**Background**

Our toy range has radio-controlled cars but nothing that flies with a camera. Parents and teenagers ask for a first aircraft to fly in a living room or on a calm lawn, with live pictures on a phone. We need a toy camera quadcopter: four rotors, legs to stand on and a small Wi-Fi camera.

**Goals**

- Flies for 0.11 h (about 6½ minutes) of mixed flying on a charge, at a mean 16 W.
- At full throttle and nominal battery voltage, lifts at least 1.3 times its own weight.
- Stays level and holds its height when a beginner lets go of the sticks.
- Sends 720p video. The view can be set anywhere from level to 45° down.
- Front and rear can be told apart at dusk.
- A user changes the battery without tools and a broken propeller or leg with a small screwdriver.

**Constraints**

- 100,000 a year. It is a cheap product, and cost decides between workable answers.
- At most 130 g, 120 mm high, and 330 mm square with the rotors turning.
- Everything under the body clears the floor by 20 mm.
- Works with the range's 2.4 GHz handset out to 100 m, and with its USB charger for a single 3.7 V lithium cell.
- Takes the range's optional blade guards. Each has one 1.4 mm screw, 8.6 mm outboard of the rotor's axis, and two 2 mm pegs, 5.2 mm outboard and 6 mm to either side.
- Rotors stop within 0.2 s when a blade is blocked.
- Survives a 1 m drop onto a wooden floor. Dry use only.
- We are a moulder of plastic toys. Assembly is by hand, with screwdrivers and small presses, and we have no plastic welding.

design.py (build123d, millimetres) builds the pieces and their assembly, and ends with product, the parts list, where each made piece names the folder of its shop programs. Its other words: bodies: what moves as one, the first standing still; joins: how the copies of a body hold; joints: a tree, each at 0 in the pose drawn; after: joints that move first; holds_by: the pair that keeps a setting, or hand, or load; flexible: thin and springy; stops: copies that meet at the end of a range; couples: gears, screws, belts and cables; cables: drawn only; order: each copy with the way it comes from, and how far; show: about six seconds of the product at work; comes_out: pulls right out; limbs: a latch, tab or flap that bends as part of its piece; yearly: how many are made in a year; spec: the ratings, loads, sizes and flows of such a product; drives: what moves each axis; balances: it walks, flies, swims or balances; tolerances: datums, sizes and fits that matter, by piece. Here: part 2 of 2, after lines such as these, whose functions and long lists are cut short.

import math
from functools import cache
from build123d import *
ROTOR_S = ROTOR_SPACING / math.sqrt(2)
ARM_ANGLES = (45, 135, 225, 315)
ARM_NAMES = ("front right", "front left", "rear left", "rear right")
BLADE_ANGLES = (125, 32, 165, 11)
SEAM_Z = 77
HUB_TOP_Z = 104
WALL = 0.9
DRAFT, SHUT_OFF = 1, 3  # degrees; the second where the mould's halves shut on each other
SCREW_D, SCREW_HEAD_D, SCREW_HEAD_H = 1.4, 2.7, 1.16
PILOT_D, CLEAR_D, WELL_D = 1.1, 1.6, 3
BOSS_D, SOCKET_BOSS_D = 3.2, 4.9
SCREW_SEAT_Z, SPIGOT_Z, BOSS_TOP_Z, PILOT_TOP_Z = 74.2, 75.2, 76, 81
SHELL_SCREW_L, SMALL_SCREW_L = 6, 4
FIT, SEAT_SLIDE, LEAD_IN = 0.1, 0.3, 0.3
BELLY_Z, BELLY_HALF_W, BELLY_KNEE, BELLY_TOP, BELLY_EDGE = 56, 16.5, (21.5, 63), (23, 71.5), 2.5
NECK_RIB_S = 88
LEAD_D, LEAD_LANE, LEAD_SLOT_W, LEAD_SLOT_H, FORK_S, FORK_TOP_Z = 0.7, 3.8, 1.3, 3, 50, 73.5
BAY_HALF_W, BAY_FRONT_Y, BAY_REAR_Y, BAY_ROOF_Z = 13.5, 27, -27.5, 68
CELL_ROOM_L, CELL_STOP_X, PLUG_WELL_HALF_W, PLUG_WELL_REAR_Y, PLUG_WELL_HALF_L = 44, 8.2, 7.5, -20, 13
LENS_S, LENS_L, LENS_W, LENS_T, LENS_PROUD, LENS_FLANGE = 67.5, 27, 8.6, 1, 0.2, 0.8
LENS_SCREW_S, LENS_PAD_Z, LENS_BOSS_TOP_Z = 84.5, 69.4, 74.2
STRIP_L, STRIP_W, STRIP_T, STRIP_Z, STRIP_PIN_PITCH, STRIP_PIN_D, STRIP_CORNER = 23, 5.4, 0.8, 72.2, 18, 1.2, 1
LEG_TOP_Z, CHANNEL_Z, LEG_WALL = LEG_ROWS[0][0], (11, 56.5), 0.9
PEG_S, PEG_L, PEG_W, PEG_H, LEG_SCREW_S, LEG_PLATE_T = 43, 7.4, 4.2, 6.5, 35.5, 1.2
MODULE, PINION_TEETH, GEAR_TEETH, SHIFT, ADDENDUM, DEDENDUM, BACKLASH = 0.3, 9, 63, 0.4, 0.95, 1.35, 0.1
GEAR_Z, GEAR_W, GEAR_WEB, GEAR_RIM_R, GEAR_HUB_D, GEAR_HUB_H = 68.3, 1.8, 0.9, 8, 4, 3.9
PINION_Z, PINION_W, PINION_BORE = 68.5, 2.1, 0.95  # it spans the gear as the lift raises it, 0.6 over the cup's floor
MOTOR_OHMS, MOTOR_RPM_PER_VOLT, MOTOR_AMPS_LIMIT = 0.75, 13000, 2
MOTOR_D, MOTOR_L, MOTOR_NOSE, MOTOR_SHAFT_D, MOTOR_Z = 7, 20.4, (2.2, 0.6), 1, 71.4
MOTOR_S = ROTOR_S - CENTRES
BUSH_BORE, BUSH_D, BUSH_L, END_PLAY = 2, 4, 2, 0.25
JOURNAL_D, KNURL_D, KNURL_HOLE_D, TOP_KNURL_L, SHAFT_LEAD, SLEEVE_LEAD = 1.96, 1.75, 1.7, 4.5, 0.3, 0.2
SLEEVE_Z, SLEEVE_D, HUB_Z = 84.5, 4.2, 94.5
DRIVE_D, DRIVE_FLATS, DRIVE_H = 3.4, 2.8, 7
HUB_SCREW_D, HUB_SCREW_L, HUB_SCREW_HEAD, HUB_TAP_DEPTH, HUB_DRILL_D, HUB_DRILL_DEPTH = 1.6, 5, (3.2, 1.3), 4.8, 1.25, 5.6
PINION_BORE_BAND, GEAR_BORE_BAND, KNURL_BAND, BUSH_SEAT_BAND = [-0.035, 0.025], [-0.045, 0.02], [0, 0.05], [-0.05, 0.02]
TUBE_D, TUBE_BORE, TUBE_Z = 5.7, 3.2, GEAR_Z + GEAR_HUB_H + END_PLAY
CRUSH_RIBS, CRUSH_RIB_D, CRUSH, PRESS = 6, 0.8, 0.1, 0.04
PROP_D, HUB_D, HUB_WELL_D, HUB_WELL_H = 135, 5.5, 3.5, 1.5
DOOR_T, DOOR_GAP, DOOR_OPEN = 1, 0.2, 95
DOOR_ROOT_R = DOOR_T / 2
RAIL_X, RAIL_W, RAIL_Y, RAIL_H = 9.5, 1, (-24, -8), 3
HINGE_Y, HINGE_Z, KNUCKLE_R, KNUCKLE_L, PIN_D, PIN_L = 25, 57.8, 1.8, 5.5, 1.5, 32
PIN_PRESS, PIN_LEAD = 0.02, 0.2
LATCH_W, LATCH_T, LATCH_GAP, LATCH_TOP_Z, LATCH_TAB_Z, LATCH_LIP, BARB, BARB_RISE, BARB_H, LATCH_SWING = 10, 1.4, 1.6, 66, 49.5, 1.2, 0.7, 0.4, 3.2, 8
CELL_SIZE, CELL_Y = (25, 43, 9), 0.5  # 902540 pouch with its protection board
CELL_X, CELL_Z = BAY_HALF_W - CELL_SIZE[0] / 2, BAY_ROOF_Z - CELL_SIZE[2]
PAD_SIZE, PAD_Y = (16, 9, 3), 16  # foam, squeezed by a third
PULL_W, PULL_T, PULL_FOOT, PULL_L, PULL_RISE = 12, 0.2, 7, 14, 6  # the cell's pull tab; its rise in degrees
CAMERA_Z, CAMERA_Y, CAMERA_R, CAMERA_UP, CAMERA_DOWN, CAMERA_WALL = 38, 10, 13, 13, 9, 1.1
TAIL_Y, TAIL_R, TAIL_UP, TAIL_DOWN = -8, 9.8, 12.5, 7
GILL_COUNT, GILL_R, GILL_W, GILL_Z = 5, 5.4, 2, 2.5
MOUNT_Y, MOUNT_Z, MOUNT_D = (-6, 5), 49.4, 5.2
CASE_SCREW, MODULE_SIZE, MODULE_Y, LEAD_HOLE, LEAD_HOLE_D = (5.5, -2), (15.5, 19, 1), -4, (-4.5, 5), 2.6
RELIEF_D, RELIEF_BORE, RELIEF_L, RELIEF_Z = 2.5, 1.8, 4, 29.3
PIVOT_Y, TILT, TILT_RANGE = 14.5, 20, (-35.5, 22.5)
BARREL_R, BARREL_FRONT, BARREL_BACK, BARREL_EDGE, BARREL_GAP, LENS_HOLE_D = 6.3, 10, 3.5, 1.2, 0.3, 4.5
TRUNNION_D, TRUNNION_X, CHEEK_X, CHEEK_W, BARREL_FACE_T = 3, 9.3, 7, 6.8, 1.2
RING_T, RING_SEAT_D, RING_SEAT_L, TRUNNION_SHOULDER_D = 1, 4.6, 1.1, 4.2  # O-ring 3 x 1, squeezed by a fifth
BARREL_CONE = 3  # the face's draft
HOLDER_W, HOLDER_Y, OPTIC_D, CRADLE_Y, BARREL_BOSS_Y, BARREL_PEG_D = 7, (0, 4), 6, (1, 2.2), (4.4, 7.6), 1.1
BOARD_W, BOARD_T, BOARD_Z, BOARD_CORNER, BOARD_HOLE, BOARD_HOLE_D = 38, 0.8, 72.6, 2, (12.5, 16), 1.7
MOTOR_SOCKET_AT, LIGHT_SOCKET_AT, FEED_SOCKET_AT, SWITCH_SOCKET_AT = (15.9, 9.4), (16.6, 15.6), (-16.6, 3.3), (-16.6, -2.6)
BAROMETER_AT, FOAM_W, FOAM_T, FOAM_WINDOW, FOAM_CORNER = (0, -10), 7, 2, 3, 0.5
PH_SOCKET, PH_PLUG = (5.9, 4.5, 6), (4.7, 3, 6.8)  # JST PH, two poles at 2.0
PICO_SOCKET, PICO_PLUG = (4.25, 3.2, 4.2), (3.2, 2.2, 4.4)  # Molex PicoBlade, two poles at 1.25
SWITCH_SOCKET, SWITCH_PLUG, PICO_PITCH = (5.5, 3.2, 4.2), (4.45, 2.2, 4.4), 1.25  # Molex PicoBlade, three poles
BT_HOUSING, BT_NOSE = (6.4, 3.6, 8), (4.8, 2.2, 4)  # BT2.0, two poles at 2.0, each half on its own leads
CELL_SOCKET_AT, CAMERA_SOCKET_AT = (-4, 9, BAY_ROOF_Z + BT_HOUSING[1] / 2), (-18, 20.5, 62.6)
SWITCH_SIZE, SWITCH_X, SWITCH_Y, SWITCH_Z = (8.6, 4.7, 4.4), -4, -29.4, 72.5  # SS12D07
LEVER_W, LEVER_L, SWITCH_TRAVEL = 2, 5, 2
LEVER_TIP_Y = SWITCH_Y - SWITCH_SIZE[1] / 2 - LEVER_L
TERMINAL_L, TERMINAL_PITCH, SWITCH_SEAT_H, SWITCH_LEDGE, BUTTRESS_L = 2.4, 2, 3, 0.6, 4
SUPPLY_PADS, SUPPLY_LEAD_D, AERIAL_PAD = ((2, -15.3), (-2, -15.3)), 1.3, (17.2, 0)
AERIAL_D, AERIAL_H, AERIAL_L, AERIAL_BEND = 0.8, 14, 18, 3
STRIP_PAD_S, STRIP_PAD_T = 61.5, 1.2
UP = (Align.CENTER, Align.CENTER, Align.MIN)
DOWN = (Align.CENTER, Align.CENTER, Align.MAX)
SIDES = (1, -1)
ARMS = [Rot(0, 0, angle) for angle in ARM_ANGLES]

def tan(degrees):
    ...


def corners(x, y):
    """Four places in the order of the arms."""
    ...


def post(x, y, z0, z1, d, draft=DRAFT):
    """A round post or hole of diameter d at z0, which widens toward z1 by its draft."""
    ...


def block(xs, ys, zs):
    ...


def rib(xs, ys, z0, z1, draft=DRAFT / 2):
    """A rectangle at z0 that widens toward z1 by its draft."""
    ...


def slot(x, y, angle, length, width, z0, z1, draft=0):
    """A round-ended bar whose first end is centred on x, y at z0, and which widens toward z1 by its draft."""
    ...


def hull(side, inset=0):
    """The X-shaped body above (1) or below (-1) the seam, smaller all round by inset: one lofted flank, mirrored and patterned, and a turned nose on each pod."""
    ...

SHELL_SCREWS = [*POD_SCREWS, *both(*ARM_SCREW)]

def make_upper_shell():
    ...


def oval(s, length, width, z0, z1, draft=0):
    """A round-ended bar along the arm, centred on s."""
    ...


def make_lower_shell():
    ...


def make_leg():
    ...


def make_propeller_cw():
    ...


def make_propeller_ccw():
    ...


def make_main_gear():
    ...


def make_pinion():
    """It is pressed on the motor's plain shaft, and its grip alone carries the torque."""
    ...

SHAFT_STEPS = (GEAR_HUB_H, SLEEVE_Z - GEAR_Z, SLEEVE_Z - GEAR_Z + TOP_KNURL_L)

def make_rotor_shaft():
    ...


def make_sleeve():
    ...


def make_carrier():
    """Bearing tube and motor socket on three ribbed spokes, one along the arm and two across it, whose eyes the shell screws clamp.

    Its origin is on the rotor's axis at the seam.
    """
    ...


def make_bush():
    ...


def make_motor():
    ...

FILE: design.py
def make_motor_shaft():
    with BuildPart() as shaft:
        add(post(0, 0, PINION_Z - MOTOR_Z, MOTOR_L - 3.1, MOTOR_SHAFT_D, 0))
        chamfer(shaft.edges().sort_by(Axis.Z)[0], 0.1)
    return shaft.part


# ---------------------------------------------------------------- lights

def arm_hull(inset):
    """The lower hull with one arm along x."""
    return Rot(0, 0, -ARM_ANGLES[0]) * hull(-1, inset)


def lens_plan():
    """The flange, with the tab for its screw."""
    low = LEG_TOP_Z - 2
    return oval(LENS_S, LENS_L + 2 * LENS_FLANGE, LENS_W + 2 * LENS_FLANGE, low, SEAM_Z - 1) + slot(LENS_SCREW_S, 0, 180, 8, BOSS_D + 0.6, low, SEAM_Z - 1)


def lens_hollow(more=0):
    return oval(LENS_S, LENS_L - 2 * LENS_T - 2 * FIT + more, LENS_W - 2 * LENS_T - 2 * FIT + more, LEG_TOP_Z - 2, SEAM_Z - 1) & arm_hull(LENS_T - LENS_PROUD - more / 2)


def make_light_lens():
    low, high = LEG_TOP_Z - 2, SEAM_Z - 1
    pins = [LENS_S + side * STRIP_PIN_PITCH / 2 for side in SIDES]
    with BuildPart() as posts:
        for s in pins:
            add([post(s, 0, STRIP_Z, low, 2), post(s, 0, STRIP_Z, STRIP_Z + STRIP_T + 0.4, STRIP_PIN_D - FIT, 0)])
        add(arm_hull(WALL / 2), mode=Mode.INTERSECT)
    with BuildPart() as lens:
        add(oval(LENS_S, LENS_L - 2 * FIT, LENS_W - 2 * FIT, low, high) & arm_hull(-LENS_PROUD))
        add(lens_plan() & arm_hull(WALL + 0.02))
        add(arm_hull(WALL + LENS_T + FIT / 2), mode=Mode.SUBTRACT)
        add(lens_hollow(), mode=Mode.SUBTRACT)
        add([posts.part, post(LENS_SCREW_S, 0, LENS_BOSS_TOP_Z, low, BOSS_D - 0.2) & arm_hull(WALL + LENS_T / 2)])
        add(post(LENS_SCREW_S, 0, low, high, PILOT_D, 0), mode=Mode.SUBTRACT)
    return lens.part


def make_light_strip():
    with BuildPart() as strip:
        with BuildSketch():
            RectangleRounded(STRIP_L, STRIP_W, STRIP_CORNER)
            with GridLocations(STRIP_PIN_PITCH, 1, 2, 1):
                Circle(STRIP_PIN_D / 2, mode=Mode.SUBTRACT)
        extrude(amount=STRIP_T)
    return strip.part


# ---------------------------------------------------------------- battery door

LATCH_Y = BAY_REAR_Y + DOOR_GAP  # outer face of the latch's free leg
LATCH_ROOT_Y, LATCH_BEND_Z = LATCH_Y + LATCH_T + LATCH_GAP, LATCH_TOP_Z - LATCH_GAP / 2 - LATCH_T
BARB_Z = BELLY_Z + WALL + 1.5 * FIT


def door_stop(z):
    """The point of the shut door at this height that lies on the belly's underside when the door is open."""
    swing = math.radians(DOOR_OPEN)
    return HINGE_Y + (BELLY_Z - HINGE_Z - (z - HINGE_Z) * math.cos(swing)) / math.sin(swing), z


def knuckle_bores(reach):
    """Each widens outward by its draft, and bears on the pin at its inner end."""
    start = BAY_HALF_W - DOOR_GAP - KNUCKLE_L
    return [Location((0, HINGE_Y, HINGE_Z), (0, 90, 0)) * post(0, 0, side * start, side * reach, PIN_D + FIT, DRAFT / 2) for side in SIDES]


def door_rail():
    """Rounded at its root, and running out toward the latch."""
    with BuildPart() as rail:
        with BuildSketch(Plane.XZ) as section:
            with Locations((0, BELLY_Z)):
                Rectangle(RAIL_W + 4 * DOOR_ROOT_R, DOOR_T, align=(Align.CENTER, Align.MIN))
                Rectangle(RAIL_W, RAIL_H, align=(Align.CENTER, Align.MAX))
            fillet(section.vertices().sort_by_distance((0, BELLY_Z))[:2], DOOR_ROOT_R)
        extrude(amount=HINGE_Y, both=True)
        with BuildSketch(Plane.YZ):
            Polygon((RAIL_Y[0], BELLY_Z), (RAIL_Y[1], BELLY_Z - RAIL_H), door_stop(BELLY_Z - RAIL_H), door_stop(BELLY_Z), align=None)
        extrude(amount=RAIL_W + DOOR_ROOT_R, both=True, mode=Mode.INTERSECT)
    return rail.part


def latch_taper():
    """The latch narrows upward from the middle of the door's plate, by the lean of the steel that shuts beside it."""
    middle, top, low = BELLY_Z + DOOR_T / 2, LATCH_TOP_Z + 1, LATCH_TAB_Z - 1
    half = [(LATCH_W / 2, low), (LATCH_W / 2, middle), (LATCH_W / 2 - (top - middle) * tan(SHUT_OFF), top)]
    with BuildPart() as taper:
        with BuildSketch(Plane.XZ.offset(-LATCH_Y)):
            Polygon(*half, *((-x, z) for x, z in reversed(half)), align=None)
        extrude(amount=2 * LATCH_W, both=True)
    return taper.part


def door_latch():
    """U-shaped. About 5 N on its finger tab bend both legs, by 1.1%, and free the barb; the tab's lip draws the door open.

    The barb sinks as it draws back, and its underside slopes that way, so it neither binds nor cams out.
    """
    bend_z, catch_z = LATCH_BEND_Z, BARB_Z
    with BuildPart() as latch:
        with BuildSketch(Plane.YZ):
            with BuildLine():
                Polyline((LATCH_ROOT_Y + LATCH_T, bend_z), (LATCH_ROOT_Y + LATCH_T + FIT, BELLY_Z), (LATCH_ROOT_Y, BELLY_Z), (LATCH_ROOT_Y - FIT, bend_z))
                TangentArc((LATCH_ROOT_Y - FIT, bend_z), (LATCH_Y + LATCH_T + FIT, bend_z), tangent=(0, 1))
                Polyline((LATCH_Y + LATCH_T + FIT, bend_z), (LATCH_Y + LATCH_T, BELLY_Z), (LATCH_Y + LATCH_T - FIT, LATCH_TAB_Z),
                         (LATCH_Y - LATCH_LIP, LATCH_TAB_Z), (LATCH_Y - LATCH_LIP, LATCH_TAB_Z + DOOR_T), (LATCH_Y, LATCH_TAB_Z + DOOR_T), (LATCH_Y, catch_z),
                         (BAY_REAR_Y - BARB, catch_z + BARB_RISE), (BAY_REAR_Y - BARB, catch_z + BARB_RISE + 0.4), (LATCH_Y, catch_z + BARB_H), (LATCH_Y + FIT, bend_z))
                TangentArc((LATCH_Y + FIT, bend_z), (LATCH_ROOT_Y + LATCH_T, bend_z), tangent=(0, 1))
            make_face()
        extrude(amount=LATCH_W, both=True)
        add(latch_taper(), mode=Mode.INTERSECT)
    return latch.part


def make_battery_door():
    half, top, front = BAY_HALF_W - DOOR_GAP + FIT, BELLY_Z + DOOR_T, HINGE_Y
    with BuildPart() as door:
        add(block((-half, half), (LATCH_Y, front), (BELLY_Z, top)))
        add(block((-LATCH_W / 2 - 1, LATCH_W / 2 + 1), (LATCH_Y, LATCH_ROOT_Y), (BELLY_Z, top)), mode=Mode.SUBTRACT)
        # Knuckles
        with BuildSketch(Plane.YZ.offset(half - KNUCKLE_L), Plane.YZ.offset(-half)):
            with Locations((HINGE_Y, HINGE_Z)):
                Circle(KNUCKLE_R)
        extrude(amount=KNUCKLE_L)
        # Two rails outside stiffen the door. Their front ends meet the belly when it is open
        add([Pos(side * (RAIL_X - RAIL_W / 2), 0) * door_rail() for side in SIDES])
        add(door_latch())
        fillet(door.edges().filter_by(Axis.X).sort_by_distance((0, LATCH_ROOT_Y + LATCH_T, top))[0], DOOR_ROOT_R)
        # Two sunk bosses carry the camera
        for y in MOUNT_Y:
            add(post(0, y, MOUNT_Z, BELLY_Z, MOUNT_D))
            fillet(door.edges(Select.LAST).filter_by(GeomType.CIRCLE).sort_by(Axis.Z)[-1], DOOR_ROOT_R)
            add([post(0, y, MOUNT_Z + DOOR_T, top, MOUNT_D - 2 * DOOR_T), post(0, y, MOUNT_Z, top, CLEAR_D, 0)], mode=Mode.SUBTRACT)
        add(knuckle_bores(BAY_HALF_W), mode=Mode.SUBTRACT)
    return door.part


def make_hinge_pin():
    """Its trailing end is knurled, and bites in the shell."""
    with BuildPart() as pin:
        Cylinder(PIN_D / 2, PIN_L, align=UP)
        chamfer(pin.edges().filter_by(GeomType.CIRCLE), PIN_LEAD)
    return pin.part


def make_cell():
    with BuildPart() as cell:
        Box(*CELL_SIZE, align=UP)
        fillet(cell.edges().filter_by(Axis.Y), 1.5)
    return cell.part


def make_cell_tab():
    """Tape stuck on the cell's underside. Its free end stands off, for a finger to lift."""
    with BuildPart() as tab:
        Box(PULL_W, PULL_FOOT, PULL_T, align=(Align.CENTER, Align.MIN, Align.MAX))
        with Locations(Rot(PULL_RISE, 0, 0)):
            Box(PULL_W, PULL_L, PULL_T, align=(Align.CENTER, Align.MAX, Align.MAX))
    return tab.part


def make_cell_pad():
    """One on the bay's left wall grips the cell. Two on the door press it against the roof and give when it swells; once the latch is free, they push the door open."""
    with BuildPart() as pad:
        with BuildSketch():
            RectangleRounded(*PAD_SIZE[:2], FOAM_CORNER)
        extrude(amount=PAD_SIZE[2])
    return pad.part


# ---------------------------------------------------------------- camera; its origin is in the middle of the belly, at the camera's seam

def quarter_ellipse(wide, high):
    with BuildSketch(mode=Mode.PRIVATE) as quarter:
        with BuildLine():
            Bezier((wide, 0), (wide, high), (0, high), weights=(1, math.sqrt(0.5), 1))
            Polyline((0, high), (0, 0), (wide, 0))
        make_face()
    return quarter.sketch


def camera_dome(side, inset):
    """Half of the ball, and of the narrower tail that holds the board."""
    tail = quarter_ellipse(TAIL_R - inset, side * ((TAIL_UP if side > 0 else TAIL_DOWN) - inset))
    ball = quarter_ellipse(CAMERA_R - inset, side * ((CAMERA_UP if side > 0 else CAMERA_DOWN) - inset))
    with BuildPart() as dome:
        with BuildSketch(Plane.XZ.offset(-TAIL_Y)):
            add(tail)
        revolve(axis=Axis((0, TAIL_Y, 0), (0, 0, -1)), revolution_arc=180)
        extrude(dome.faces().sort_by(Axis.Y)[-1], amount=CAMERA_Y - TAIL_Y, dir=(0, 1, 0))
        with BuildSketch(Plane.YZ.shift_origin((0, CAMERA_Y, 0))):
            add(ball)
        revolve(axis=Axis((0, CAMERA_Y, 0), (0, 0, 1)))
    return dome.part


BARREL_PLACE = Pos(0, PIVOT_Y, 0) * Rot(-TILT, 0, 0)


def trunnion(d, reach):
    return Solid.make_cylinder(d / 2, 2 * reach, Plane((-reach, 0, 0), z_dir=(1, 0, 0)))


def camera_skin(side):
    with BuildPart() as skin:
        add(camera_dome(side, 0))
        add(camera_openings(side), mode=Mode.SUBTRACT)
    return skin.part


def camera_gills(side):
    """A fan of slots round the tail lets air pass over both faces of the board"""
    gill = slot(GILL_R, 0, 0, TAIL_R, GILL_W, side * GILL_Z, side * (CAMERA_UP + 1), DRAFT / 2)
    return [Pos(0, TAIL_Y) * place * gill for place in PolarLocations(0, GILL_COUNT, 180 + 90 / GILL_COUNT, 180)]


def camera_openings(side):
    """Gills in both halves. Above: seats and pilot holes for the door's bosses. Below: screw wells, the lead's hole and the slot in which the barrel tilts."""
    if side > 0:
        seat = MOUNT_Z - CAMERA_Z
        return camera_gills(side) + [post(0, y, seat, CAMERA_UP + 1, MOUNT_D + 2 * FIT) + post(0, y, seat - 3.8, seat, PILOT_D, 0) for y in MOUNT_Y]
    floor = -MODULE_SIZE[2] - 1.5
    cuts = [post(x, CASE_SCREW[1], floor, -CAMERA_DOWN, WELL_D, DRAFT / 2) + post(x, CASE_SCREW[1], floor, -MODULE_SIZE[2], CLEAR_D, 0) for x in (CASE_SCREW[0], -CASE_SCREW[0])]
    with BuildPart() as tilt_slot:
        with BuildSketch(Plane.XY.offset(-CAMERA_DOWN - 1)):
            with Locations((0, PIVOT_Y + BARREL_FRONT - 2.2)):
                RectangleRounded(2 * CHEEK_X - 0.4, 2 * BARREL_FRONT, 3)
        extrude(amount=CAMERA_DOWN + 1, taper=DRAFT / 2)
    return [*camera_gills(side), *cuts, tilt_slot.solid(), post(*LEAD_HOLE, -CAMERA_DOWN - 1, -5, LEAD_HOLE_D, 0)]


def camera_ways(side):
    """The seats of the trunnions and their friction rings, and the arch that lets the barrel rise to level."""
    ways = [Pos(0, PIVOT_Y) * (trunnion(TRUNNION_D + 2 * FIT, TRUNNION_X + FIT) + trunnion(RING_SEAT_D, CHEEK_X + RING_SEAT_L))]
    if side > 0:
        ways.append(Solid.make_cylinder(BARREL_R + BARREL_GAP, BARREL_FRONT, Plane((0, PIVOT_Y, 0), z_dir=(0, 1, 0))))
    return [way & block((-20, 20), (-20, 30), (0, side * 20)) for way in ways]


def camera_room(side):
    """The hollow of one half, with its screw bosses and the cheeks that bear the barrel"""
    far = side * (CAMERA_UP + 1)
    inside = [rib((way * CHEEK_X, way * (TRUNNION_X - 0.2)), (PIVOT_Y - CHEEK_W / 2, PIVOT_Y + CHEEK_W / 2), 0, far) for way in SIDES]
    screws = [(way * CASE_SCREW[0], CASE_SCREW[1]) for way in SIDES]
    with BuildPart() as room:
        add(camera_dome(side, CAMERA_WALL))
        if side > 0:
            inside += [post(x, y, 0, far, BOSS_D) for x, y in screws]
            inside += [post(0, y, MOUNT_Z - CAMERA_Z - 4.6, far, BOSS_D) + post(0, y, MOUNT_Z - CAMERA_Z - CAMERA_WALL, far, MOUNT_D + 2 * CAMERA_WALL) for y in MOUNT_Y]
        else:
            inside += [post(x, y, -MODULE_SIZE[2], far, SOCKET_BOSS_D, DRAFT / 2) for x, y in screws]
        add(inside, mode=Mode.SUBTRACT)
        add(camera_ways(side))
        if side > 0:
            add([post(x, y, 0, SHELL_SCREW_L - 1.8, PILOT_D, 0) for x, y in screws])
    return room.part


def make_camera_case(side):
    with BuildPart() as case:
        add(camera_skin(side))
        add(camera_room(side), mode=Mode.SUBTRACT)
    return case.part


def make_camera_top():
    return make_camera_case(1)


def make_camera_bottom():
    return make_camera_case(-1)


def make_barrel_half():
    """Two alike close round the lens: the peg of each goes into the hole of the other. It looks along +y from its trunnions."""
    inner, hole_r, peg_x, peg_y = BARREL_R - WALL, LENS_HOLE_D / 2, (OPTIC_D / 2 + BARREL_R) / 2, sum(BARREL_BOSS_Y) / 2
    rim_y = BARREL_FRONT - (BARREL_R - hole_r) * tan(BARREL_CONE)
    with BuildPart() as half:
        with BuildSketch() as profile:
            Polygon((inner, -BARREL_BACK), (BARREL_R, -BARREL_BACK), (BARREL_R, rim_y), (hole_r, BARREL_FRONT), (hole_r, BARREL_FRONT - BARREL_FACE_T), (inner, rim_y - BARREL_FACE_T), align=None)
            fillet(profile.vertices().group_by(Axis.X)[-1].sort_by(Axis.Y)[-1], BARREL_EDGE)
        revolve(axis=Axis((0, 0, 0), (0, -1, 0)), revolution_arc=180)
        # Cradle for the holder, bosses beside the lens, trunnions, peg and hole
        bore = Solid.make_cylinder(inner + 0.2, BARREL_FRONT, Plane((0, 0, 0), z_dir=(0, 1, 0)))
        for ys, seat, seat_z in ((CRADLE_Y, HOLDER_W / 2 + FIT, (HOLDER_W + FIT) / 2), (BARREL_BOSS_Y, OPTIC_D / 2 + FIT, BARREL_R)):
            add((rib((-BARREL_R, BARREL_R), ys, 0, BARREL_R, DRAFT) & bore) - rib((-seat, seat), (0, BARREL_FRONT), 0, seat_z, -DRAFT))
        stubs = trunnion(TRUNNION_D, TRUNNION_X) + trunnion(TRUNNION_SHOULDER_D, CHEEK_X - FIT) - trunnion(TRUNNION_SHOULDER_D + 1, inner + 0.2)
        add(stubs & block((-20, 20), (-20, 20), (0, 20)))
        add(post(peg_x, peg_y, 0, -1, BARREL_PEG_D, 0))
        add(post(-peg_x, peg_y, 0, 1.1, BARREL_PEG_D + FIT, 0), mode=Mode.SUBTRACT)
    return half.part


def make_friction_ring():
    with BuildPart() as ring:
        Torus((TRUNNION_D + RING_T) / 2, RING_T / 2)
    return ring.part


def make_lead_relief():
    """Shrunk on the camera's lead and glued in its hole, so that a pull doesn't reach the solder."""
    with BuildPart() as relief:
        Cylinder(RELIEF_D / 2, RELIEF_L, align=UP)
        Hole(RELIEF_BORE / 2)
    return relief.part


def make_lens_module():
    shoulder_y = BARREL_FRONT - BARREL_FACE_T - FIT
    with BuildPart() as module:
        add(block((-HOLDER_W / 2, HOLDER_W / 2), HOLDER_Y, (-HOLDER_W / 2, HOLDER_W / 2)))
        with BuildSketch(Plane.XZ.offset(-HOLDER_Y[1])):
            Circle(OPTIC_D / 2)
        extrude(amount=HOLDER_Y[1] - shoulder_y)
        with BuildSketch(Plane.XZ.offset(-shoulder_y)):
            Circle(LENS_HOLE_D / 2 - FIT)
        extrude(amount=-BARREL_FACE_T / 2)
    return module.part


def make_camera_module():
    """Bought board with its processor, radio and flat-lead socket"""
    with BuildPart() as module:
        with BuildSketch():
            with Locations((0, MODULE_Y)):
                RectangleRounded(*MODULE_SIZE[:2], 3)
            with Locations((0, CASE_SCREW[1])), GridLocations(2 * CASE_SCREW[0], 1, 2, 1):
                Circle(CLEAR_D / 2, mode=Mode.SUBTRACT)
        extrude(amount=-MODULE_SIZE[2])
        with Locations((0, MODULE_Y - 4, 0)):
            Box(6, 6, 1, align=UP)
        with Locations((0, MODULE_Y + 7, 0)):
            Box(10, 3, 1.2, align=UP)
        with Locations((0, MODULE_Y - 2, -MODULE_SIZE[2])):
            Box(5, 9, 1.5, align=DOWN)
    return module.part


# ---------------------------------------------------------------- electrics and screws

def make_flight_board():
    with BuildPart() as board:
        with BuildSketch():
            RectangleRounded(BOARD_W, BOARD_W, BOARD_CORNER)
            with Locations(*corners(*BOARD_HOLE)):
                Circle(BOARD_HOLE_D / 2, mode=Mode.SUBTRACT)
        extrude(amount=BOARD_T)
    return board.part


def make_foam_lid():
    """With its collar it shields the barometer from rotor wash and light."""
    with BuildPart() as lid:
        with BuildSketch():
            RectangleRounded(FOAM_W, FOAM_W, FOAM_CORNER)
        extrude(amount=FOAM_T)
    return lid.part


def make_foam_collar():
    with BuildPart() as collar:
        add(make_foam_lid())
        with BuildSketch():
            RectangleRounded(FOAM_WINDOW, FOAM_WINDOW, FOAM_CORNER)
        extrude(amount=FOAM_T, mode=Mode.SUBTRACT)
    return collar.part


def make_aerial():
    """A quarter wave of stiff wire, which stands on the board and leans in under the crown."""
    with BuildPart() as aerial:
        with BuildLine(Plane.XZ):
            FilletPolyline((0, 0), (0, AERIAL_H), (-AERIAL_L, AERIAL_H), radius=AERIAL_BEND)
        with BuildSketch():
            Circle(AERIAL_D / 2)
        sweep()
    return aerial.part


def make_socket(socket, plug):
    """A shrouded header that grips its plug, with a slot for the plug's key."""
    with BuildPart() as header:
        Box(*socket, align=UP)
        with Locations((0, 0, 1)):
            Box(plug[0] + FIT / 2, plug[1] - PRESS / 2, socket[2], align=UP, mode=Mode.SUBTRACT)
        with Locations((0, socket[1] / 2, 2)):
            Box(1.2, socket[1], socket[2], align=UP, mode=Mode.SUBTRACT)
    return header.part


def make_plug(plug):
    with BuildPart() as housing:
        with Locations((0, 0, 1)):
            Box(*plug, align=UP)
        with Locations((0, plug[1] / 2, 2.2)):
            Box(1, 0.8, plug[2] - 1.2, align=UP)
    return housing.part


def make_cell_socket():
    """It hangs on the board's leads. One bevelled corner of its mouth is the key."""
    with BuildPart() as socket:
        Box(*BT_HOUSING, align=UP)
        add(cell_plug_nose(PRESS / 2), mode=Mode.SUBTRACT)
    return socket.part


def cell_plug_nose(less=0):
    with BuildPart() as nose:
        with BuildSketch(Plane.XY.offset(BT_HOUSING[2])) as section:
            Rectangle(BT_NOSE[0], BT_NOSE[1] - less)
            chamfer(section.vertices().sort_by_distance(BT_NOSE)[0], 0.7)
        extrude(amount=-BT_NOSE[2])
    return nose.part


def make_cell_plug():
    """Its whole housing stands out of the socket, so that each hand has one to grip."""
    with BuildPart() as plug:
        with Locations((0, 0, BT_HOUSING[2])):
            Box(*BT_HOUSING, align=UP)
        add(cell_plug_nose())
    return plug.part


def make_switch():
    """Its lever points to -y."""
    with BuildPart() as switch:
        Box(*SWITCH_SIZE)
        with Locations((0, -SWITCH_SIZE[1] / 2, 0)):
            Box(SWITCH_TRAVEL + LEVER_W, 3, LEVER_W + FIT / 2, mode=Mode.SUBTRACT)
        with Locations((0, (SWITCH_SIZE[1] + TERMINAL_L) / 2, 0)), GridLocations(TERMINAL_PITCH, 1, 3, 1):
            Box(0.5, TERMINAL_L, 1.2)
    return switch.part

def make_switch_lever():
    with BuildPart() as lever:
        add(block((-LEVER_W / 2, LEVER_W / 2), (LEVER_TIP_Y - SWITCH_Y, 1.45 - SWITCH_SIZE[1] / 2), (-LEVER_W / 2, LEVER_W / 2)))
        chamfer(lever.faces().sort_by(Axis.Y)[0].edges(), 0.3)
    return lever.part


def make_screw(length, d=SCREW_D, head=(SCREW_HEAD_D, SCREW_HEAD_H), point=0.8 * SCREW_D):
    """Pan head with a cross recess."""
    radius, high = head[0] / 2, head[1]
    with BuildPart() as screw:
        with BuildSketch(Plane.XZ):
            Polygon((0, -length), (max(d / 2 - point, 0.15), -length), (d / 2, point - length), (d / 2, 0), (radius, 0), (radius, 0.55 * high), (0.68 * radius, high), (0, high), align=None)
        revolve(axis=Axis.Z)
        with BuildSketch(Plane.XY.offset(high)):
            for angle in (0, 90):
                Rectangle(radius, 0.35, rotation=angle)
        extrude(amount=-0.6 * high, mode=Mode.SUBTRACT)
    return screw.part


if __name__ == "__main__":
    upper_shell, lower_shell, leg, door = make_upper_shell(), make_lower_shell(), make_leg(), make_battery_door()
    carrier, bush, motor, motor_shaft = make_carrier(), make_bush(), make_motor(), make_motor_shaft()
    pinion, main_gear, rotor_shaft, sleeve = make_pinion(), make_main_gear(), make_rotor_shaft(), make_sleeve()
    propeller_cw, propeller_ccw, barrel_half = make_propeller_cw(), make_propeller_ccw(), make_barrel_half()
    light_lens, light_strip, friction_ring, cell_pad = make_light_lens(), make_light_strip(), make_friction_ring(), make_cell_pad()
    ph_socket, ph_plug = make_socket(PH_SOCKET, PH_PLUG), make_plug(PH_PLUG)
    pico_socket, pico_plug = make_socket(PICO_SOCKET, PICO_PLUG), make_plug(PICO_PLUG)
    shell_screw, small_screw = make_screw(SHELL_SCREW_L), make_screw(SMALL_SCREW_L)
    hub_screw = make_screw(HUB_SCREW_L, HUB_SCREW_D, HUB_SCREW_HEAD, 0.2)

    from_below = Rot(180, 0, 0)
    rotors = [arm * Pos(ROTOR_S, 0) for arm in ARMS]
    motors = [arm * Pos(MOTOR_S, 0) for arm in ARMS]
    blades = [Location(rotor.position, (0, 0, angle)) for rotor, angle in zip(rotors, BLADE_ANGLES)]
    camera = Pos(0, 0, CAMERA_Z)
    board_top = BOARD_Z + BOARD_T
    ph_places = [Location((x, y, board_top), (0, 0, math.copysign(90, y))) for x, y in corners(*MOTOR_SOCKET_AT)]
    pico_places = [Location((x, y, board_top), (0, 0, math.copysign(90, x))) for x, y in corners(*LIGHT_SOCKET_AT)] + [Pos(CAMERA_SOCKET_AT) * Rot(0, 0, 90) * from_below]
    pico_places.append(Location((*FEED_SOCKET_AT, board_top), (0, 0, -90)))
    switch_plug_place = Location((*SWITCH_SOCKET_AT, board_top), (0, 0, -90))
    cell_plug_place = Location(CELL_SOCKET_AT, (90, 0, 0))
    pad_places = [Pos(CELL_X, CELL_Y + side * PAD_Y, BELLY_Z + DOOR_T) for side in SIDES]
    pad_places.append(Plane((-BAY_HALF_W - FIT / 2, CELL_Y, BAY_ROOF_Z - (PAD_SIZE[1] + 0.5) / 2), x_dir=(0, 1, 0), z_dir=(1, 0, 0)).location)
    switch_place = Pos(SWITCH_X, SWITCH_Y, SWITCH_Z + SWITCH_SIZE[2] / 2)

    assembly = Compound(children=[
        Location() * lower_shell,  # Lower shell-1
        Location() * upper_shell,  # Upper shell-1
        *[arm * leg for arm in ARMS],  # Leg
        *[rotor * Pos(0, 0, SEAM_Z) * carrier for rotor in rotors],  # Carrier
        *[rotor * Pos(0, 0, z) * bush for rotor in rotors for z in (TUBE_Z, SLEEVE_Z - BUSH_L)],  # Bush
        *[place * Pos(0, 0, MOTOR_Z) * motor for place in motors],  # Motor
        *[place * Pos(0, 0, MOTOR_Z) * motor_shaft for place in motors],  # Motor shaft
        *[place * Pos(0, 0, PINION_Z) * pinion for place in motors],  # Pinion
        *[rotor * Pos(0, 0, GEAR_Z) * main_gear for rotor in rotors],  # Main gear
        *[rotor * Pos(0, 0, GEAR_Z) * rotor_shaft for rotor in rotors],  # Rotor shaft
        *[blade * Pos(0, 0, SLEEVE_Z) * sleeve for blade in blades],  # Sleeve
        *[blade * Pos(0, 0, HUB_TOP_Z) * propeller_ccw for blade in blades[0::2]],  # Propeller CCW
        *[blade * Pos(0, 0, HUB_TOP_Z) * propeller_cw for blade in blades[1::2]],  # Propeller CW
        *[blade * Pos(0, 0, HUB_TOP_Z - HUB_WELL_H) * hub_screw for blade in blades],  # Hub screw
        *[arm * light_lens for arm in ARMS[:2]],  # Front lens
        *[arm * light_lens for arm in ARMS[2:]],  # Rear lens
        *[arm * Pos(LENS_S, 0, STRIP_Z + STRIP_T) * from_below * light_strip for arm in ARMS],  # Light strip
        Pos(0, 0, BOARD_Z) * make_flight_board(),  # Flight board-1
        Pos(*BAROMETER_AT, board_top) * make_foam_collar(),  # Foam collar-1
        Pos(*BAROMETER_AT, board_top + FOAM_T) * make_foam_lid(),  # Foam lid-1
        Pos(*AERIAL_PAD, board_top) * make_aerial(),  # Aerial-1
        *[place * ph_socket for place in ph_places],  # Power socket
        *[place * ph_plug for place in ph_places],  # Power plug
        cell_plug_place * make_cell_socket(),  # Cell socket-1
        cell_plug_place * make_cell_plug(),  # Cell plug-1
        *[place * pico_socket for place in pico_places],  # Small socket
        *[place * pico_plug for place in pico_places],  # Small plug
        switch_plug_place * make_socket(SWITCH_SOCKET, SWITCH_PLUG),  # Switch socket-1
        switch_plug_place * make_plug(SWITCH_PLUG),  # Switch plug-1
        switch_place * make_switch(),  # Switch-1
        switch_place * Pos(-SWITCH_TRAVEL / 2, 0) * make_switch_lever(),  # Switch lever-1
        Pos(CELL_X, CELL_Y, CELL_Z) * make_cell(),  # Cell-1
        Pos(CELL_X, CELL_Y + (PULL_L - PULL_FOOT) / 2, CELL_Z) * make_cell_tab(),  # Cell tab-1
        Location() * door,  # Battery door-1
        *[place * cell_pad for place in pad_places],  # Cell pad
        Location((-PIN_L / 2, HINGE_Y, HINGE_Z), (0, 90, 0)) * make_hinge_pin(),  # Hinge pin-1
        camera * make_camera_top(),  # Camera top-1
        camera * make_camera_bottom(),  # Camera bottom-1
        camera * make_camera_module(),  # Camera board-1
        Pos(*LEAD_HOLE, RELIEF_Z) * make_lead_relief(),  # Lead relief-1
        *[camera * BARREL_PLACE * Rot(0, angle, 0) * barrel_half for angle in (0, 180)],  # Barrel half
        camera * BARREL_PLACE * make_lens_module(),  # Camera lens-1
        *[camera * Location((side * (CHEEK_X + RING_T / 2), PIVOT_Y, 0), (0, 90, 0)) * friction_ring for side in SIDES],  # Friction ring
        *[arm * Pos(s, t, SCREW_SEAT_Z) * from_below * shell_screw for arm in ARMS for s, t in SHELL_SCREWS],  # Shell screw
        *[camera * Pos(side * CASE_SCREW[0], CASE_SCREW[1], -MODULE_SIZE[2] - 1.5) * from_below * shell_screw for side in SIDES],  # Case screw
        *[arm * Pos(LEG_SCREW_S, 0, LEG_TOP_Z - LEG_PLATE_T) * from_below * shell_screw for arm in ARMS],  # Leg screw
        *[arm * Pos(LENS_SCREW_S, 0, LENS_PAD_Z) * from_below * small_screw for arm in ARMS],  # Lens screw
        *[Pos(x, y, board_top) * small_screw for x, y in corners(*BOARD_HOLE)],  # Board screw
        *[Pos(0, y, MOUNT_Z + DOOR_T) * small_screw for y in MOUNT_Y],  # Mount screw
    ])

WHITE, BLADE_WHITE = "#f1f0f8 plastic", "#f6f6f2 plastic"
MOTOR = f"coreless DC motor 7 x 21, 3.7 V, {MOTOR_RPM_PER_VOLT} rpm/V, {MOTOR_OHMS} ohm, 1 mm shaft"
CELL = "lithium-polymer cell 902540, 3.7 V 600 mAh 25C, with protection circuit, thermistor and pull tab"
SWITCH = "slide switch SS12D07, 0.5 A, 5 mm lever"


def made(folder, material, finish=WHITE):
    return {"folder": folder, "material": material, "finish": finish}


def bought(name, material, finish, grams):
    return {"bought": name, "material": material, "finish": finish, "grams": grams}


def tapping(length):
    return {"bought": f"TAPPING {SCREW_D}x{length}"}


FOUR = (1, 2, 3, 4)
NUMBERED = list(zip(FOUR, ARM_NAMES))
ABOVE, BELOW = [0, 0, 1], [0, 0, -1]
BARREL_UP = [0, math.sin(math.radians(TILT)), math.cos(math.radians(TILT))]
BOARD_TOP_Z, TERMINAL_Z = BOARD_Z + BOARD_T, SWITCH_Z + SWITCH_SIZE[2] / 2


def copies(piece, count):
    return [f"{piece}-{k + 1}" for k in range(count)]


def spin(k):
    """Seen from above, the front right and rear left rotors turn anticlockwise."""
    return 1 if k % 2 else -1


def propeller(k):
    return f"Propeller {'CCW' if spin(k) > 0 else 'CW'}-{(k + 1) // 2}"


def lens(k):
    return f"Front lens-{k}" if k <= 2 else f"Rear lens-{k - 2}"


def on_arm(k, s, t, z):
    """A point of arm k. Neighbouring arms are mirror images."""
    return list((ARMS[k - 1] * Pos(s, spin(k) * t, z)).position)


def put(what, way, travel):
    return {"put": what, "from": way, "travel": travel}


def drive_steps(k):
    return [{"group": f"drive {k}", "steps": [
        {"put": [f"Carrier-{k}"]},
        put([f"Bush-{2 * k - 1}"], BELOW, 6),
        put([f"Bush-{2 * k}"], ABOVE, 6),
        {"group": f"shaft {k}", "steps": [{"put": [f"Main gear-{k}"]}, put([f"Rotor shaft-{k}"], ABOVE, 6)]},
        put([f"@shaft {k}"], BELOW, 22),
        put([f"Sleeve-{k}"], ABOVE, 8),
        {"group": f"motor {k}", "steps": [{"put": [f"Motor-{k}", f"Motor shaft-{k}"]}, put([f"Pinion-{k}"], BELOW, 5)]},
        put([f"@motor {k}"], ABOVE, 16)]},
        put([f"@drive {k}"], ABOVE, 15)]


def lead(d, colour, start, points, end, bodies=None):
    """A wire through points, which leaves the first along start and reaches the last along end."""
    ways = [start, *((Vector(b) - Vector(a)).normalized() for a, b in zip(points, points[2:])), end]
    return {"d": d, "finish": f"{colour} plastic", "through": [[body, list(point), list(way)] for body, point, way in zip(bodies or ["frame"] * len(points), points, ways)]}


def plug_top(plug):
    return BOARD_TOP_Z + 1 + plug[2]


def arm_leads(k):
    """Two leads to the motor, in the colours of its hand, in the slots on one side of the arm, and two to the light in the slot on the other"""
    (mx, my), (lx, ly), leads = corners(*MOTOR_SOCKET_AT)[k - 1], corners(*LIGHT_SOCKET_AT)[k - 1], []
    fork_z, neck_z = (top - LEAD_SLOT_H + LEAD_D for top in (FORK_TOP_Z, SEAM_Z))
    for side, colour in zip(SIDES, ("black", "white") if spin(k) > 0 else ("blue", "red")):
        t = side * (LEAD_SLOT_W - LEAD_D) / 2
        lane = t - LEAD_LANE
        way = [(MOTOR_S - 1, 3 * t, MOTOR_Z + MOTOR_L), (98.3, 3 * t, 92.3), (95.5, t - 0.6, 89.5), (94.5, t - 2, 84), (92.5, lane, 77), (NECK_RIB_S, lane, neck_z + 0.3),
               (NECK_RIB_S - 6, lane, neck_z), (FORK_S + 6, lane, fork_z + 0.4), (FORK_S, lane, fork_z + 0.2), (FORK_S - 8, lane, fork_z + 2), (25, 3 * t - 4, 85.5)]
        leads.append(lead(LEAD_D, colour, on_arm(k, -1, 0, 0.5), [*(on_arm(k, *p) for p in way), (mx, my + math.copysign(1, my) * side, plug_top(PH_PLUG))], BELOW))
    for pole, colour in zip(SIDES, ("red", "black")):
        side = -pole * spin(k)
        t = side * (LEAD_SLOT_W - LEAD_D) / 2
        lane = t + LEAD_LANE
        way = [(STRIP_PAD_S, side * STRIP_PAD_T, STRIP_Z + STRIP_T), (STRIP_PAD_S - 1.2, 3 * t + 1.5, 75.8), (STRIP_PAD_S - 5, lane, 74.5), (FORK_S + 3, lane, fork_z + 0.8), (FORK_S, lane, fork_z + 0.2),
               (FORK_S - 6, lane, fork_z + 1.2), (29, t + 2, 82.5)]
        leads.append(lead(LEAD_D, colour, ABOVE, [*(on_arm(k, *p) for p in way), (lx, ly - math.copysign(0.6, lx) * pole, plug_top(PICO_PLUG))], BELOW))
    return leads


def supply_leads():
    """The cell's leads turn up round its front end, and the socket's hang from the board. Both pairs lie in a bight beside the plug, long enough to bring it out under the belly. The switch's end on the outer poles of a three-pole plug"""
    (plug_x, front_y, z), leads = CELL_SOCKET_AT, []
    tab_y, tab_z, terminal_y = CELL_Y + CELL_SIZE[1] / 2, CELL_Z + 1.5 + SUPPLY_LEAD_D / 2, SWITCH_Y + SWITCH_SIZE[1] / 2 + TERMINAL_L
    rear_y, low, high = front_y - 2 * BT_HOUSING[2], BAY_ROOF_Z + SUPPLY_LEAD_D / 2 + 3 * FIT, BOARD_Z - SUPPLY_LEAD_D
    bend, forward, rearward = (low - tab_z) / 2, (0, 1, 0), (0, -1, 0)
    for side, colour, (pad_x, pad_y) in zip(SIDES, ("red", "black"), SUPPLY_PADS):
        lane, pin_x = PLUG_WELL_HALF_W - FIT + SUPPLY_LEAD_D * (side / 2 - 1), plug_x - side
        turn = (lane - pin_x) / 2
        way = [(side, tab_y, tab_z), (side, tab_y + bend, tab_z + bend), (side, tab_y, low), (side + 1, tab_y - 4, low), (lane - 0.5, front_y + 2, low), (lane, 0, low), (lane, rear_y, low),
               (pin_x + turn, rear_y - turn, low), (pin_x, rear_y, z)]
        leads.append(lead(SUPPLY_LEAD_D, colour, forward, way, forward, ["cell"] * len(way)))
        way = [(pad_x, pad_y, BOARD_Z), (lane - 1, rear_y, high), (lane, 0, high), (lane, front_y, high), (pin_x + turn, front_y + turn, high - 0.5), (pin_x, front_y, z)]
        leads.append(lead(SUPPLY_LEAD_D, colour, (0.6, 1, -0.6), way, rearward, ["frame"] + ["cell"] * 5))
    x, y = SWITCH_SOCKET_AT
    for k, side in enumerate(SIDES):
        start_x = SWITCH_X + k * TERMINAL_PITCH
        way = [(start_x, terminal_y, TERMINAL_Z), (start_x - 0.5, terminal_y + 4.5, 77), (k - 8, -12 + k, 82.5), (x + 3, y - PICO_PITCH * side - 1.5, 82.5), (x, y - PICO_PITCH * side, plug_top(SWITCH_PLUG))]
        leads.append(lead(LEAD_D, "red", (0, 1, 0.2), way, BELOW))
    return leads


def camera_leads():
    """The loop from the camera up into the belly, with a bight that lets the door open; its feed, which plugs into the board; and the sensor's flat lead."""
    (x, y, z), (feed_x, feed_y), leads = CAMERA_SOCKET_AT, FEED_SOCKET_AT, []
    for side, colour in zip(SIDES, ("yellow", "red")):
        hole, lane_x, pin_y = (LEAD_HOLE[0] + 0.45 * side, LEAD_HOLE[1]), x + 0.6 - 0.5 * side, y + 0.6 * side
        loop = [(*hole, CAMERA_Z - MODULE_SIZE[2]), (*hole, RELIEF_Z + RELIEF_L), (*hole, RELIEF_Z + 1), (hole[0] - 0.8, hole[1] + 1.4, 26), (-8.6 + 0.3 * side, 10.2 + 0.5 * side, 25.2 - 0.3 * side),
                (-14.4 - 0.4 * side, 13, 31.5), (lane_x, 10, 41), (lane_x, 7, 47), (lane_x, 10.5, 51), (lane_x, 16, 51.5), (x, pin_y, z - 1 - PICO_PLUG[2])]
        leads.append(lead(0.9, colour, BELOW, loop, ABOVE, ["door"] * 6 + ["frame"] * 5))
        feed = [(x, pin_y, z), (x - 0.5, pin_y + 0.3, BOARD_Z), (x - 2.6 - 0.4 * side, y - 2, 78.5), (x - 2.6 - 0.4 * side, feed_y + 7, 80.5), (feed_x - 1.5, feed_y + 2 - 0.6 * side, 82),
                (feed_x, feed_y - 0.6 * side, plug_top(PICO_PLUG))]
        leads.append(lead(LEAD_D, colour, ABOVE, feed, BELOW))
    sensor = list((Pos(0, 0, CAMERA_Z) * BARREL_PLACE * Pos(0, HOLDER_Y[0], 0)).position)
    way = [sensor, (0, PIVOT_Y - 4, CAMERA_Z + 1.4), (0, PIVOT_Y - 7, CAMERA_Z + 2.4), (0, MODULE_Y + 8.5, CAMERA_Z + 0.6)]
    leads.append(lead(0.3, "orange", (0, -BARREL_UP[2], BARREL_UP[1]), way, (0, -1, 0), ["barrel", "door", "door", "door"]))
    return leads


BOARD_SOCKETS = [*copies("Power socket", 4), *copies("Small socket", 4), "Small socket-6", "Switch socket-1"]

product = {
    "name": "Toy camera quadcopter",
    "yearly": 100000,
    "pieces": {
        "Lower shell": made("lower_shell", "ABS"),
        "Upper shell": made("upper_shell", "ABS"),
        "Leg": made("leg", "PA6", BLADE_WHITE),
        "Battery door": made("battery_door", "ABS"),
        "Camera top": made("camera_top", "ABS"),
        "Camera bottom": made("camera_bottom", "ABS"),
        "Barrel half": made("barrel_half", "ABS"),
        "Propeller CW": made("propeller_cw", "PA6", BLADE_WHITE),
        "Propeller CCW": made("propeller_ccw", "PA6", BLADE_WHITE),
        "Carrier": made("carrier", "acetal (POM)", "#f4f2e8 plastic"),
        "Main gear": made("main_gear", "acetal (POM)", "#f4f2e8 plastic"),
        "Pinion": made("pinion", "PA6", "#f4f2e8 plastic"),
        "Rotor shaft": made("rotor_shaft", "bolt steel 23MnB4", "steel"),
        "Hinge pin": made("hinge_pin", "cold-heading steel C10C", "nickel"),
        "Sleeve": {**made("sleeve", "aluminium 5052-H32", "aluminium"),
                   "threads": [{"male": False, "d": HUB_SCREW_D, "pitch": 0.35, "from": [0, 0, HUB_Z - SLEEVE_Z + DRIVE_H], "to": [0, 0, HUB_Z - SLEEVE_Z + DRIVE_H - HUB_TAP_DEPTH]}]},
        "Front lens": made("light_lens", "PC", "#d8403a plastic"),
        "Rear lens": made("light_lens", "PC", "#2fae72 plastic"),
        "Light strip": made("light_strip", "FR4", "white plastic"),
        "Flight board": made("flight_board", "FR4", "red plastic"),
        "Foam collar": made("foam_collar", "foam", "black foam"),
        "Foam lid": made("foam_lid", "foam", "black foam"),
        "Cell pad": made("cell_pad", "foam", "black foam"),
        "Motor": bought(MOTOR, "steel", "nickel", 3.3),
        "Motor shaft": bought(MOTOR, "steel", "steel", 0.13),
        "Bush": bought("oil-filled sintered bronze bush 2 x 4 x 2", "sintered bronze", "bronze", 0.12),
        "Cell": bought(CELL, "aluminium", "aluminium", 17),
        "Cell tab": {**bought(CELL, "PET", "white plastic", 0.07), "flexible": True},
        "Switch": bought(SWITCH, "steel", "nickel", 0.4),
        "Switch lever": bought(SWITCH, "PA6", "black plastic", 0.05),
        "Power socket": bought("JST PH socket, 2 poles, 2 A", "PA6", "#efe9d6 plastic", 0.1),
        "Power plug": bought("JST PH plug, 2 poles, 2 A", "PA6", "white plastic", 0.08),
        "Cell socket": bought("BT2.0 socket, 2 poles, 9 A", "PA6", "white plastic", 0.2),
        "Cell plug": bought("BT2.0 plug, 2 poles, 9 A", "PA6", "white plastic", 0.2),
        "Lead relief": bought("heat-shrink sleeve 2.5 x 4", "PVC", "red plastic", 0.01),
        "Small socket": bought("PicoBlade socket, 2 poles", "PA6", "#efe9d6 plastic", 0.04),
        "Small plug": bought("PicoBlade plug, 2 poles", "PA6", "white plastic", 0.03),
        "Switch socket": bought("PicoBlade socket, 3 poles", "PA6", "#efe9d6 plastic", 0.05),
        "Switch plug": bought("PicoBlade plug, 3 poles", "PA6", "white plastic", 0.04),
        "Camera board": bought("720p Wi-Fi camera board, 3.7 V 0.9 W", "FR4", "black paint", 1.5),
        "Camera lens": bought("image sensor with M6 lens on a flat lead", "PC", "black plastic", 0.4),
        "Aerial": bought("2.4 GHz wire aerial, 31 mm", "copper", "white plastic", 0.06),
        "Friction ring": {"bought": f"ORING {TRUNNION_D}x{RING_T}"},
        "Hub screw": {"bought": f"ISO7045 M{HUB_SCREW_D}x{HUB_SCREW_L}", "finish": "blackened steel"},
        "Shell screw": tapping(SHELL_SCREW_L),
        "Case screw": tapping(SHELL_SCREW_L),
        "Leg screw": tapping(SHELL_SCREW_L),
        "Lens screw": tapping(SMALL_SCREW_L),
        "Board screw": tapping(SMALL_SCREW_L),
        "Mount screw": tapping(SMALL_SCREW_L),
    },
    "tolerances": {
        "Pinion": {"features": [{"at": [0, 0, PINION_W / 2], "d": PINION_BORE, "size": PINION_BORE_BAND}]},
        "Main gear": {"features": [{"at": [0, 0, GEAR_HUB_H / 2], "d": KNURL_HOLE_D, "size": GEAR_BORE_BAND}]},
        "Rotor shaft": {"features": [{"at": [KNURL_D / 2, 0, z], "size": KNURL_BAND} for z in (GEAR_HUB_H / 2, SHAFT_STEPS[-1] - TOP_KNURL_L / 2)]},
        "Carrier": {"features": [{"at": [(BUSH_D - PRESS) / 2, 0, z - SEAM_Z], "size": BUSH_SEAT_BAND} for z in (TUBE_Z + BUSH_L / 2, SLEEVE_Z - BUSH_L / 2)]},
    },
    "bodies": {
        "frame": ["Lower shell-1"],
        **{f"{name} rotor": [f"{piece}-{k}" for piece in ("Main gear", "Rotor shaft", "Sleeve", "Hub screw")] + [propeller(k)] for k, name in NUMBERED},
        **{f"{name} armature": [f"Motor shaft-{k}", f"Pinion-{k}"] for k, name in NUMBERED},
        "door": ["Battery door-1", "Camera top-1", "Camera bottom-1", "Camera board-1", "Lead relief-1", *copies("Cell pad", 2), *copies("Case screw", 2), *copies("Mount screw", 2)],
        "barrel": ["Barrel half-1", "Barrel half-2", "Camera lens-1", *copies("Friction ring", 2)],
        "lever": ["Switch lever-1"],
        "cell": ["Cell-1", "Cell tab-1", "Cell socket-1", "Cell plug-1"],
    },
    "joins": [
        *([f"Bush-{2 * k - end}", f"Carrier-{k}", "press"] for k in FOUR for end in (0, 1)),
        *([f"{a}-{k}", f"{b}-{k}", "press"] for k in FOUR for a, b in (("Motor", "Carrier"), ("Pinion", "Motor shaft"), ("Main gear", "Rotor shaft"), ("Sleeve", "Rotor shaft"))),
        # A drop of thread lock, which a driver still undoes
        *([f"Hub screw-{k}", f"Sleeve-{k}", "glue"] for k in FOUR),
        *([socket, "Flight board-1", "solder"] for socket in BOARD_SOCKETS),
        # The plugs have friction locks and pull out by hand
        *([f"{kind} plug-{k + 1}", f"{kind} socket-{k + 1}", "press"] for kind, count in (("Power", 4), ("Small", 6), ("Switch", 1), ("Cell", 1)) for k in range(count)),
        ["Small socket-5", "Lower shell-1", "glue"],
        ["Lead relief-1", "Camera bottom-1", "glue"],
        ["Hinge pin-1", "Lower shell-1", "press"],
        ["Cell socket-1", "Cell-1", "rests"],
        *([pad, "Battery door-1", "glue"] for pad in copies("Cell pad", 2)),
        ["Cell pad-3", "Lower shell-1", "glue"],
        ["Cell tab-1", "Cell-1", "glue"],
        ["Foam collar-1", "Flight board-1", "glue"],
        ["Foam lid-1", "Foam collar-1", "glue"],
        ["Aerial-1", "Flight board-1", "solder"],
        ["Barrel half-1", "Barrel half-2", "glue"],
        ["Camera lens-1", "Barrel half-2", "glue"],
    ],
    "joints": [
        *({"name": f"{name} rotor", "type": "hinge", "on": "frame", "moves": f"{name} rotor", "at": on_arm(k, ROTOR_S, 0, SLEEVE_Z), "axis": [0, 0, spin(k)]} for k, name in NUMBERED),
        *({"name": f"{name} motor", "type": "hinge", "on": "frame", "moves": f"{name} armature", "at": on_arm(k, MOTOR_S, 0, MOTOR_Z), "axis": [0, 0, spin(k)]} for k, name in NUMBERED),
        # The barb of the door's latch hooks over the belly's floor
        {"name": "door", "type": "hinge", "on": "frame", "moves": "door", "at": [0, HINGE_Y, HINGE_Z], "axis": [1, 0, 0], "range": [0, DOOR_OPEN],
         "after": {"latch": LATCH_SWING}, "holds_by": ["Battery door-1", "Lower shell-1"]},
        # With the door open, about 1 N on its tab draws the cell out. At the end of this range it leaves the side pad's grip, and is in the hand
        {"name": "cell", "type": "slide", "on": "frame", "moves": "cell", "at": [CELL_X, CELL_Y, CELL_Z], "axis": BELOW, "range": [0, PAD_SIZE[1] - 0.5],
         "comes_out": True, "after": {"latch": LATCH_SWING, "door": DOOR_OPEN}, "holds_by": ["Cell pad-3", "Cell-1"]},
        {"name": "camera tilt", "type": "hinge", "on": "door", "moves": "barrel", "at": [0, PIVOT_Y, CAMERA_Z], "axis": [1, 0, 0], "range": list(TILT_RANGE),
         "holds_by": ["Friction ring-1", "Camera bottom-1"]},
        {"name": "switch", "type": "slide", "on": "frame", "moves": "lever", "at": [SWITCH_X, SWITCH_Y, TERMINAL_Z], "axis": [1, 0, 0], "range": [0, SWITCH_TRAVEL],
         "holds_by": ["Switch lever-1", "Switch-1"]},
    ],
    "limbs": [{"name": "latch", "of": "Battery door-1", "box": [[-LATCH_W / 2 - FIT, BAY_REAR_Y - 2, LATCH_TAB_Z - 1], [LATCH_W / 2 + FIT, LATCH_Y + LATCH_T + 3 * FIT, LATCH_BEND_Z]],
               "at": [0, LATCH_Y + LATCH_T / 2, LATCH_BEND_Z], "axis": [1, 0, 0], "range": [0, LATCH_SWING]}],
    "stops": [
        {"joint": "door", "at": 0, "between": ["Battery door-1", "Lower shell-1"]},
        {"joint": "door", "at": DOOR_OPEN, "between": ["Battery door-1", "Lower shell-1"]},
        {"joint": "camera tilt", "at": TILT_RANGE[0], "between": ["Barrel half-2", "Camera bottom-1"]},
        {"joint": "camera tilt", "at": TILT_RANGE[1], "between": ["Barrel half-1", "Camera top-1"]},
        *({"joint": "switch", "at": end, "between": ["Switch lever-1", "Switch-1"]} for end in (0, SWITCH_TRAVEL)),
    ],
    "couples": [{"follows": f"{name} motor", "drive": f"{name} rotor", "ratio": -GEAR_TEETH / PINION_TEETH, "between": [f"Pinion-{k}", f"Main gear-{k}"]} for k, name in NUMBERED],
    # Each motor gives 0.73 mN m an ampere and idles on 0.1 A, and its gear passes 90%: 6 mN m at the rotor take 1.4 A, and 9 mN m the 2 A of the controller's limit.
    # Hover is 30 g a rotor: 4.1 mN m at 3,850 rpm, on 2.8 V and 1 A. Full throttle lifts 43 g at 4,600 rpm with 3.5 V at the motor, and reaches 5,000 rpm with 3.9 V, on a full cell.
    "drives": [{"joint": f"{name} rotor", "by": [f"Motor-{k}", f"Motor shaft-{k}"], "rated": 0.006, "peak": 0.009, "speed": 30000} for k, name in NUMBERED],
    "balances": True,
    # Rails
    #   CELL, 3.7 V: cell with its protection > 9 A plug > 22 AWG leads > pads J9 > main MOSFET Q6, and back through the 5 milliohm shunt R11.
    #   VBAT, 3.7 V, behind Q6: 3.4 A in hover, 5.8 A at full throttle, 8.4 A at most. The switch, on the three-pole socket J12, carries only Q6's gate, 0.4 mA; off, it cuts motors, lights, camera and logic.
    #   2.8 V, 60 mA, which holds when the cell sags: regulator U5, fed from CELL and enabled by VBAT, for controller U1, inertial sensor U2, radio U3, barometer U4 and the shunt's amplifier U6.
    # Loads, each on a two-pole socket with the plus on pin 1
    #   Motors 1 to 4 on VBAT: MOSFETs Q1 to Q4 with diodes D1 to D4, sockets J1 to J4, two leads along each arm.
    #     Blocked, one would take 4.9 A. U1 reads the shunt through U6, ramps the pulse width so that each starts on 2 A, and stops all four within 0.1 s when the current is too high for the throttle.
    #   Light strips 1 to 4 on VBAT, 23 mA each: MOSFET Q5, sockets J5 to J8, two leads along each arm.
    #   Camera on VBAT, 0.25 A: socket J10, two leads to the socket in the belly, and the yellow and red loop outside.
    #   The aerial is a wire on pad J11. There are no brakes or encoders.
    "cables": [*(cable for k in FOUR for cable in arm_leads(k)), *supply_leads(), *camera_leads()],
    "order": [
        {"put": ["Lower shell-1"]},
        put([lens(k) for k in FOUR], ABOVE, 20),
        put(copies("Lens screw", 4), BELOW, 10),
        put(copies("Light strip", 4), ABOVE, 10),
        *(step for k in FOUR for step in drive_steps(k)),
        put(["Switch-1", "Switch lever-1"], ABOVE, 10),
        put(["Small socket-5", "Cell pad-3"], BELOW, 12),
        {"group": "board", "steps": [{"put": ["Flight board-1"]}, put([*BOARD_SOCKETS, "Foam collar-1", "Aerial-1"], ABOVE, 12),
                                     put(["Foam lid-1"], ABOVE, 8)]},
        put(["@board"], ABOVE, 15),
        put(copies("Board screw", 4), ABOVE, 15),
        put([*copies("Power plug", 4), *copies("Small plug", 4), "Small plug-6", "Switch plug-1"], ABOVE, 12),
        put(["Upper shell-1"], ABOVE, 35),
        put(copies("Shell screw", 20), BELOW, 20),
        # The socket has come down through the well with the board. The cell is plugged to it outside, and both are laid in
        {"group": "cell", "steps": [{"put": ["Cell-1", "Cell tab-1"]}, put(["Cell socket-1"], ABOVE, 8), put(["Cell plug-1"], [0, -1, 0], 8)]},
        put(["@cell"], BELOW, 20),
        {"group": "camera", "steps": [
            {"put": ["Camera bottom-1"]},
            put(["Lead relief-1"], ABOVE, 12),
            {"group": "barrel", "steps": [{"put": ["Barrel half-2"]}, put(["Camera lens-1"], BARREL_UP, 12), put(["Barrel half-1"], BARREL_UP, 12),
                                          *(put([f"Friction ring-{k}"], [side, 0, 0], 5) for k, side in enumerate(SIDES, 1))]},
            put(["@barrel"], ABOVE, 20),
            put(["Camera board-1"], ABOVE, 10),
            put(["Camera top-1"], ABOVE, 15),
            put(copies("Case screw", 2), BELOW, 15),
            put(["Battery door-1"], ABOVE, 10),
            put([*copies("Mount screw", 2), *copies("Cell pad", 2)], ABOVE, 12)]},
        put(["@camera"], BELOW, 15),
        put(["Hinge pin-1"], [1, 0, 0], PIN_L + 8),
        put(["Small plug-5"], BELOW, 10),
        put(copies("Leg", 4), BELOW, 12),
        put(copies("Leg screw", 4), BELOW, 15),
        put([propeller(k) for k in FOUR], ABOVE, 15),
        put(copies("Hub screw", 4), ABOVE, 10),
    ],
    "show": [
        {"move": {"switch": SWITCH_TRAVEL}, "seconds": 0.5},
        {"light": True, "seconds": 0.3},
        {"move": {"camera tilt": TILT_RANGE[0]}, "seconds": 0.7},
        {"move": {f"{name} rotor": 360 for name in ARM_NAMES}, "seconds": 1.5},
        {"move": {"camera tilt": TILT, **{f"{name} rotor": 2520 for name in ARM_NAMES}}, "seconds": 3, "steady": True},
    ],
    "spec": {"grams": 120, "volts": 3.7, "watts": 16, "run_hours": 0.11, "size": [None, None, 105],
             "loads": [{"on": propeller(k), "newtons": 0.5, "way": ABOVE, "at": on_arm(k, ROTOR_S, 0, HUB_TOP_Z - HUB_WELL_H)} for k in FOUR]},
}
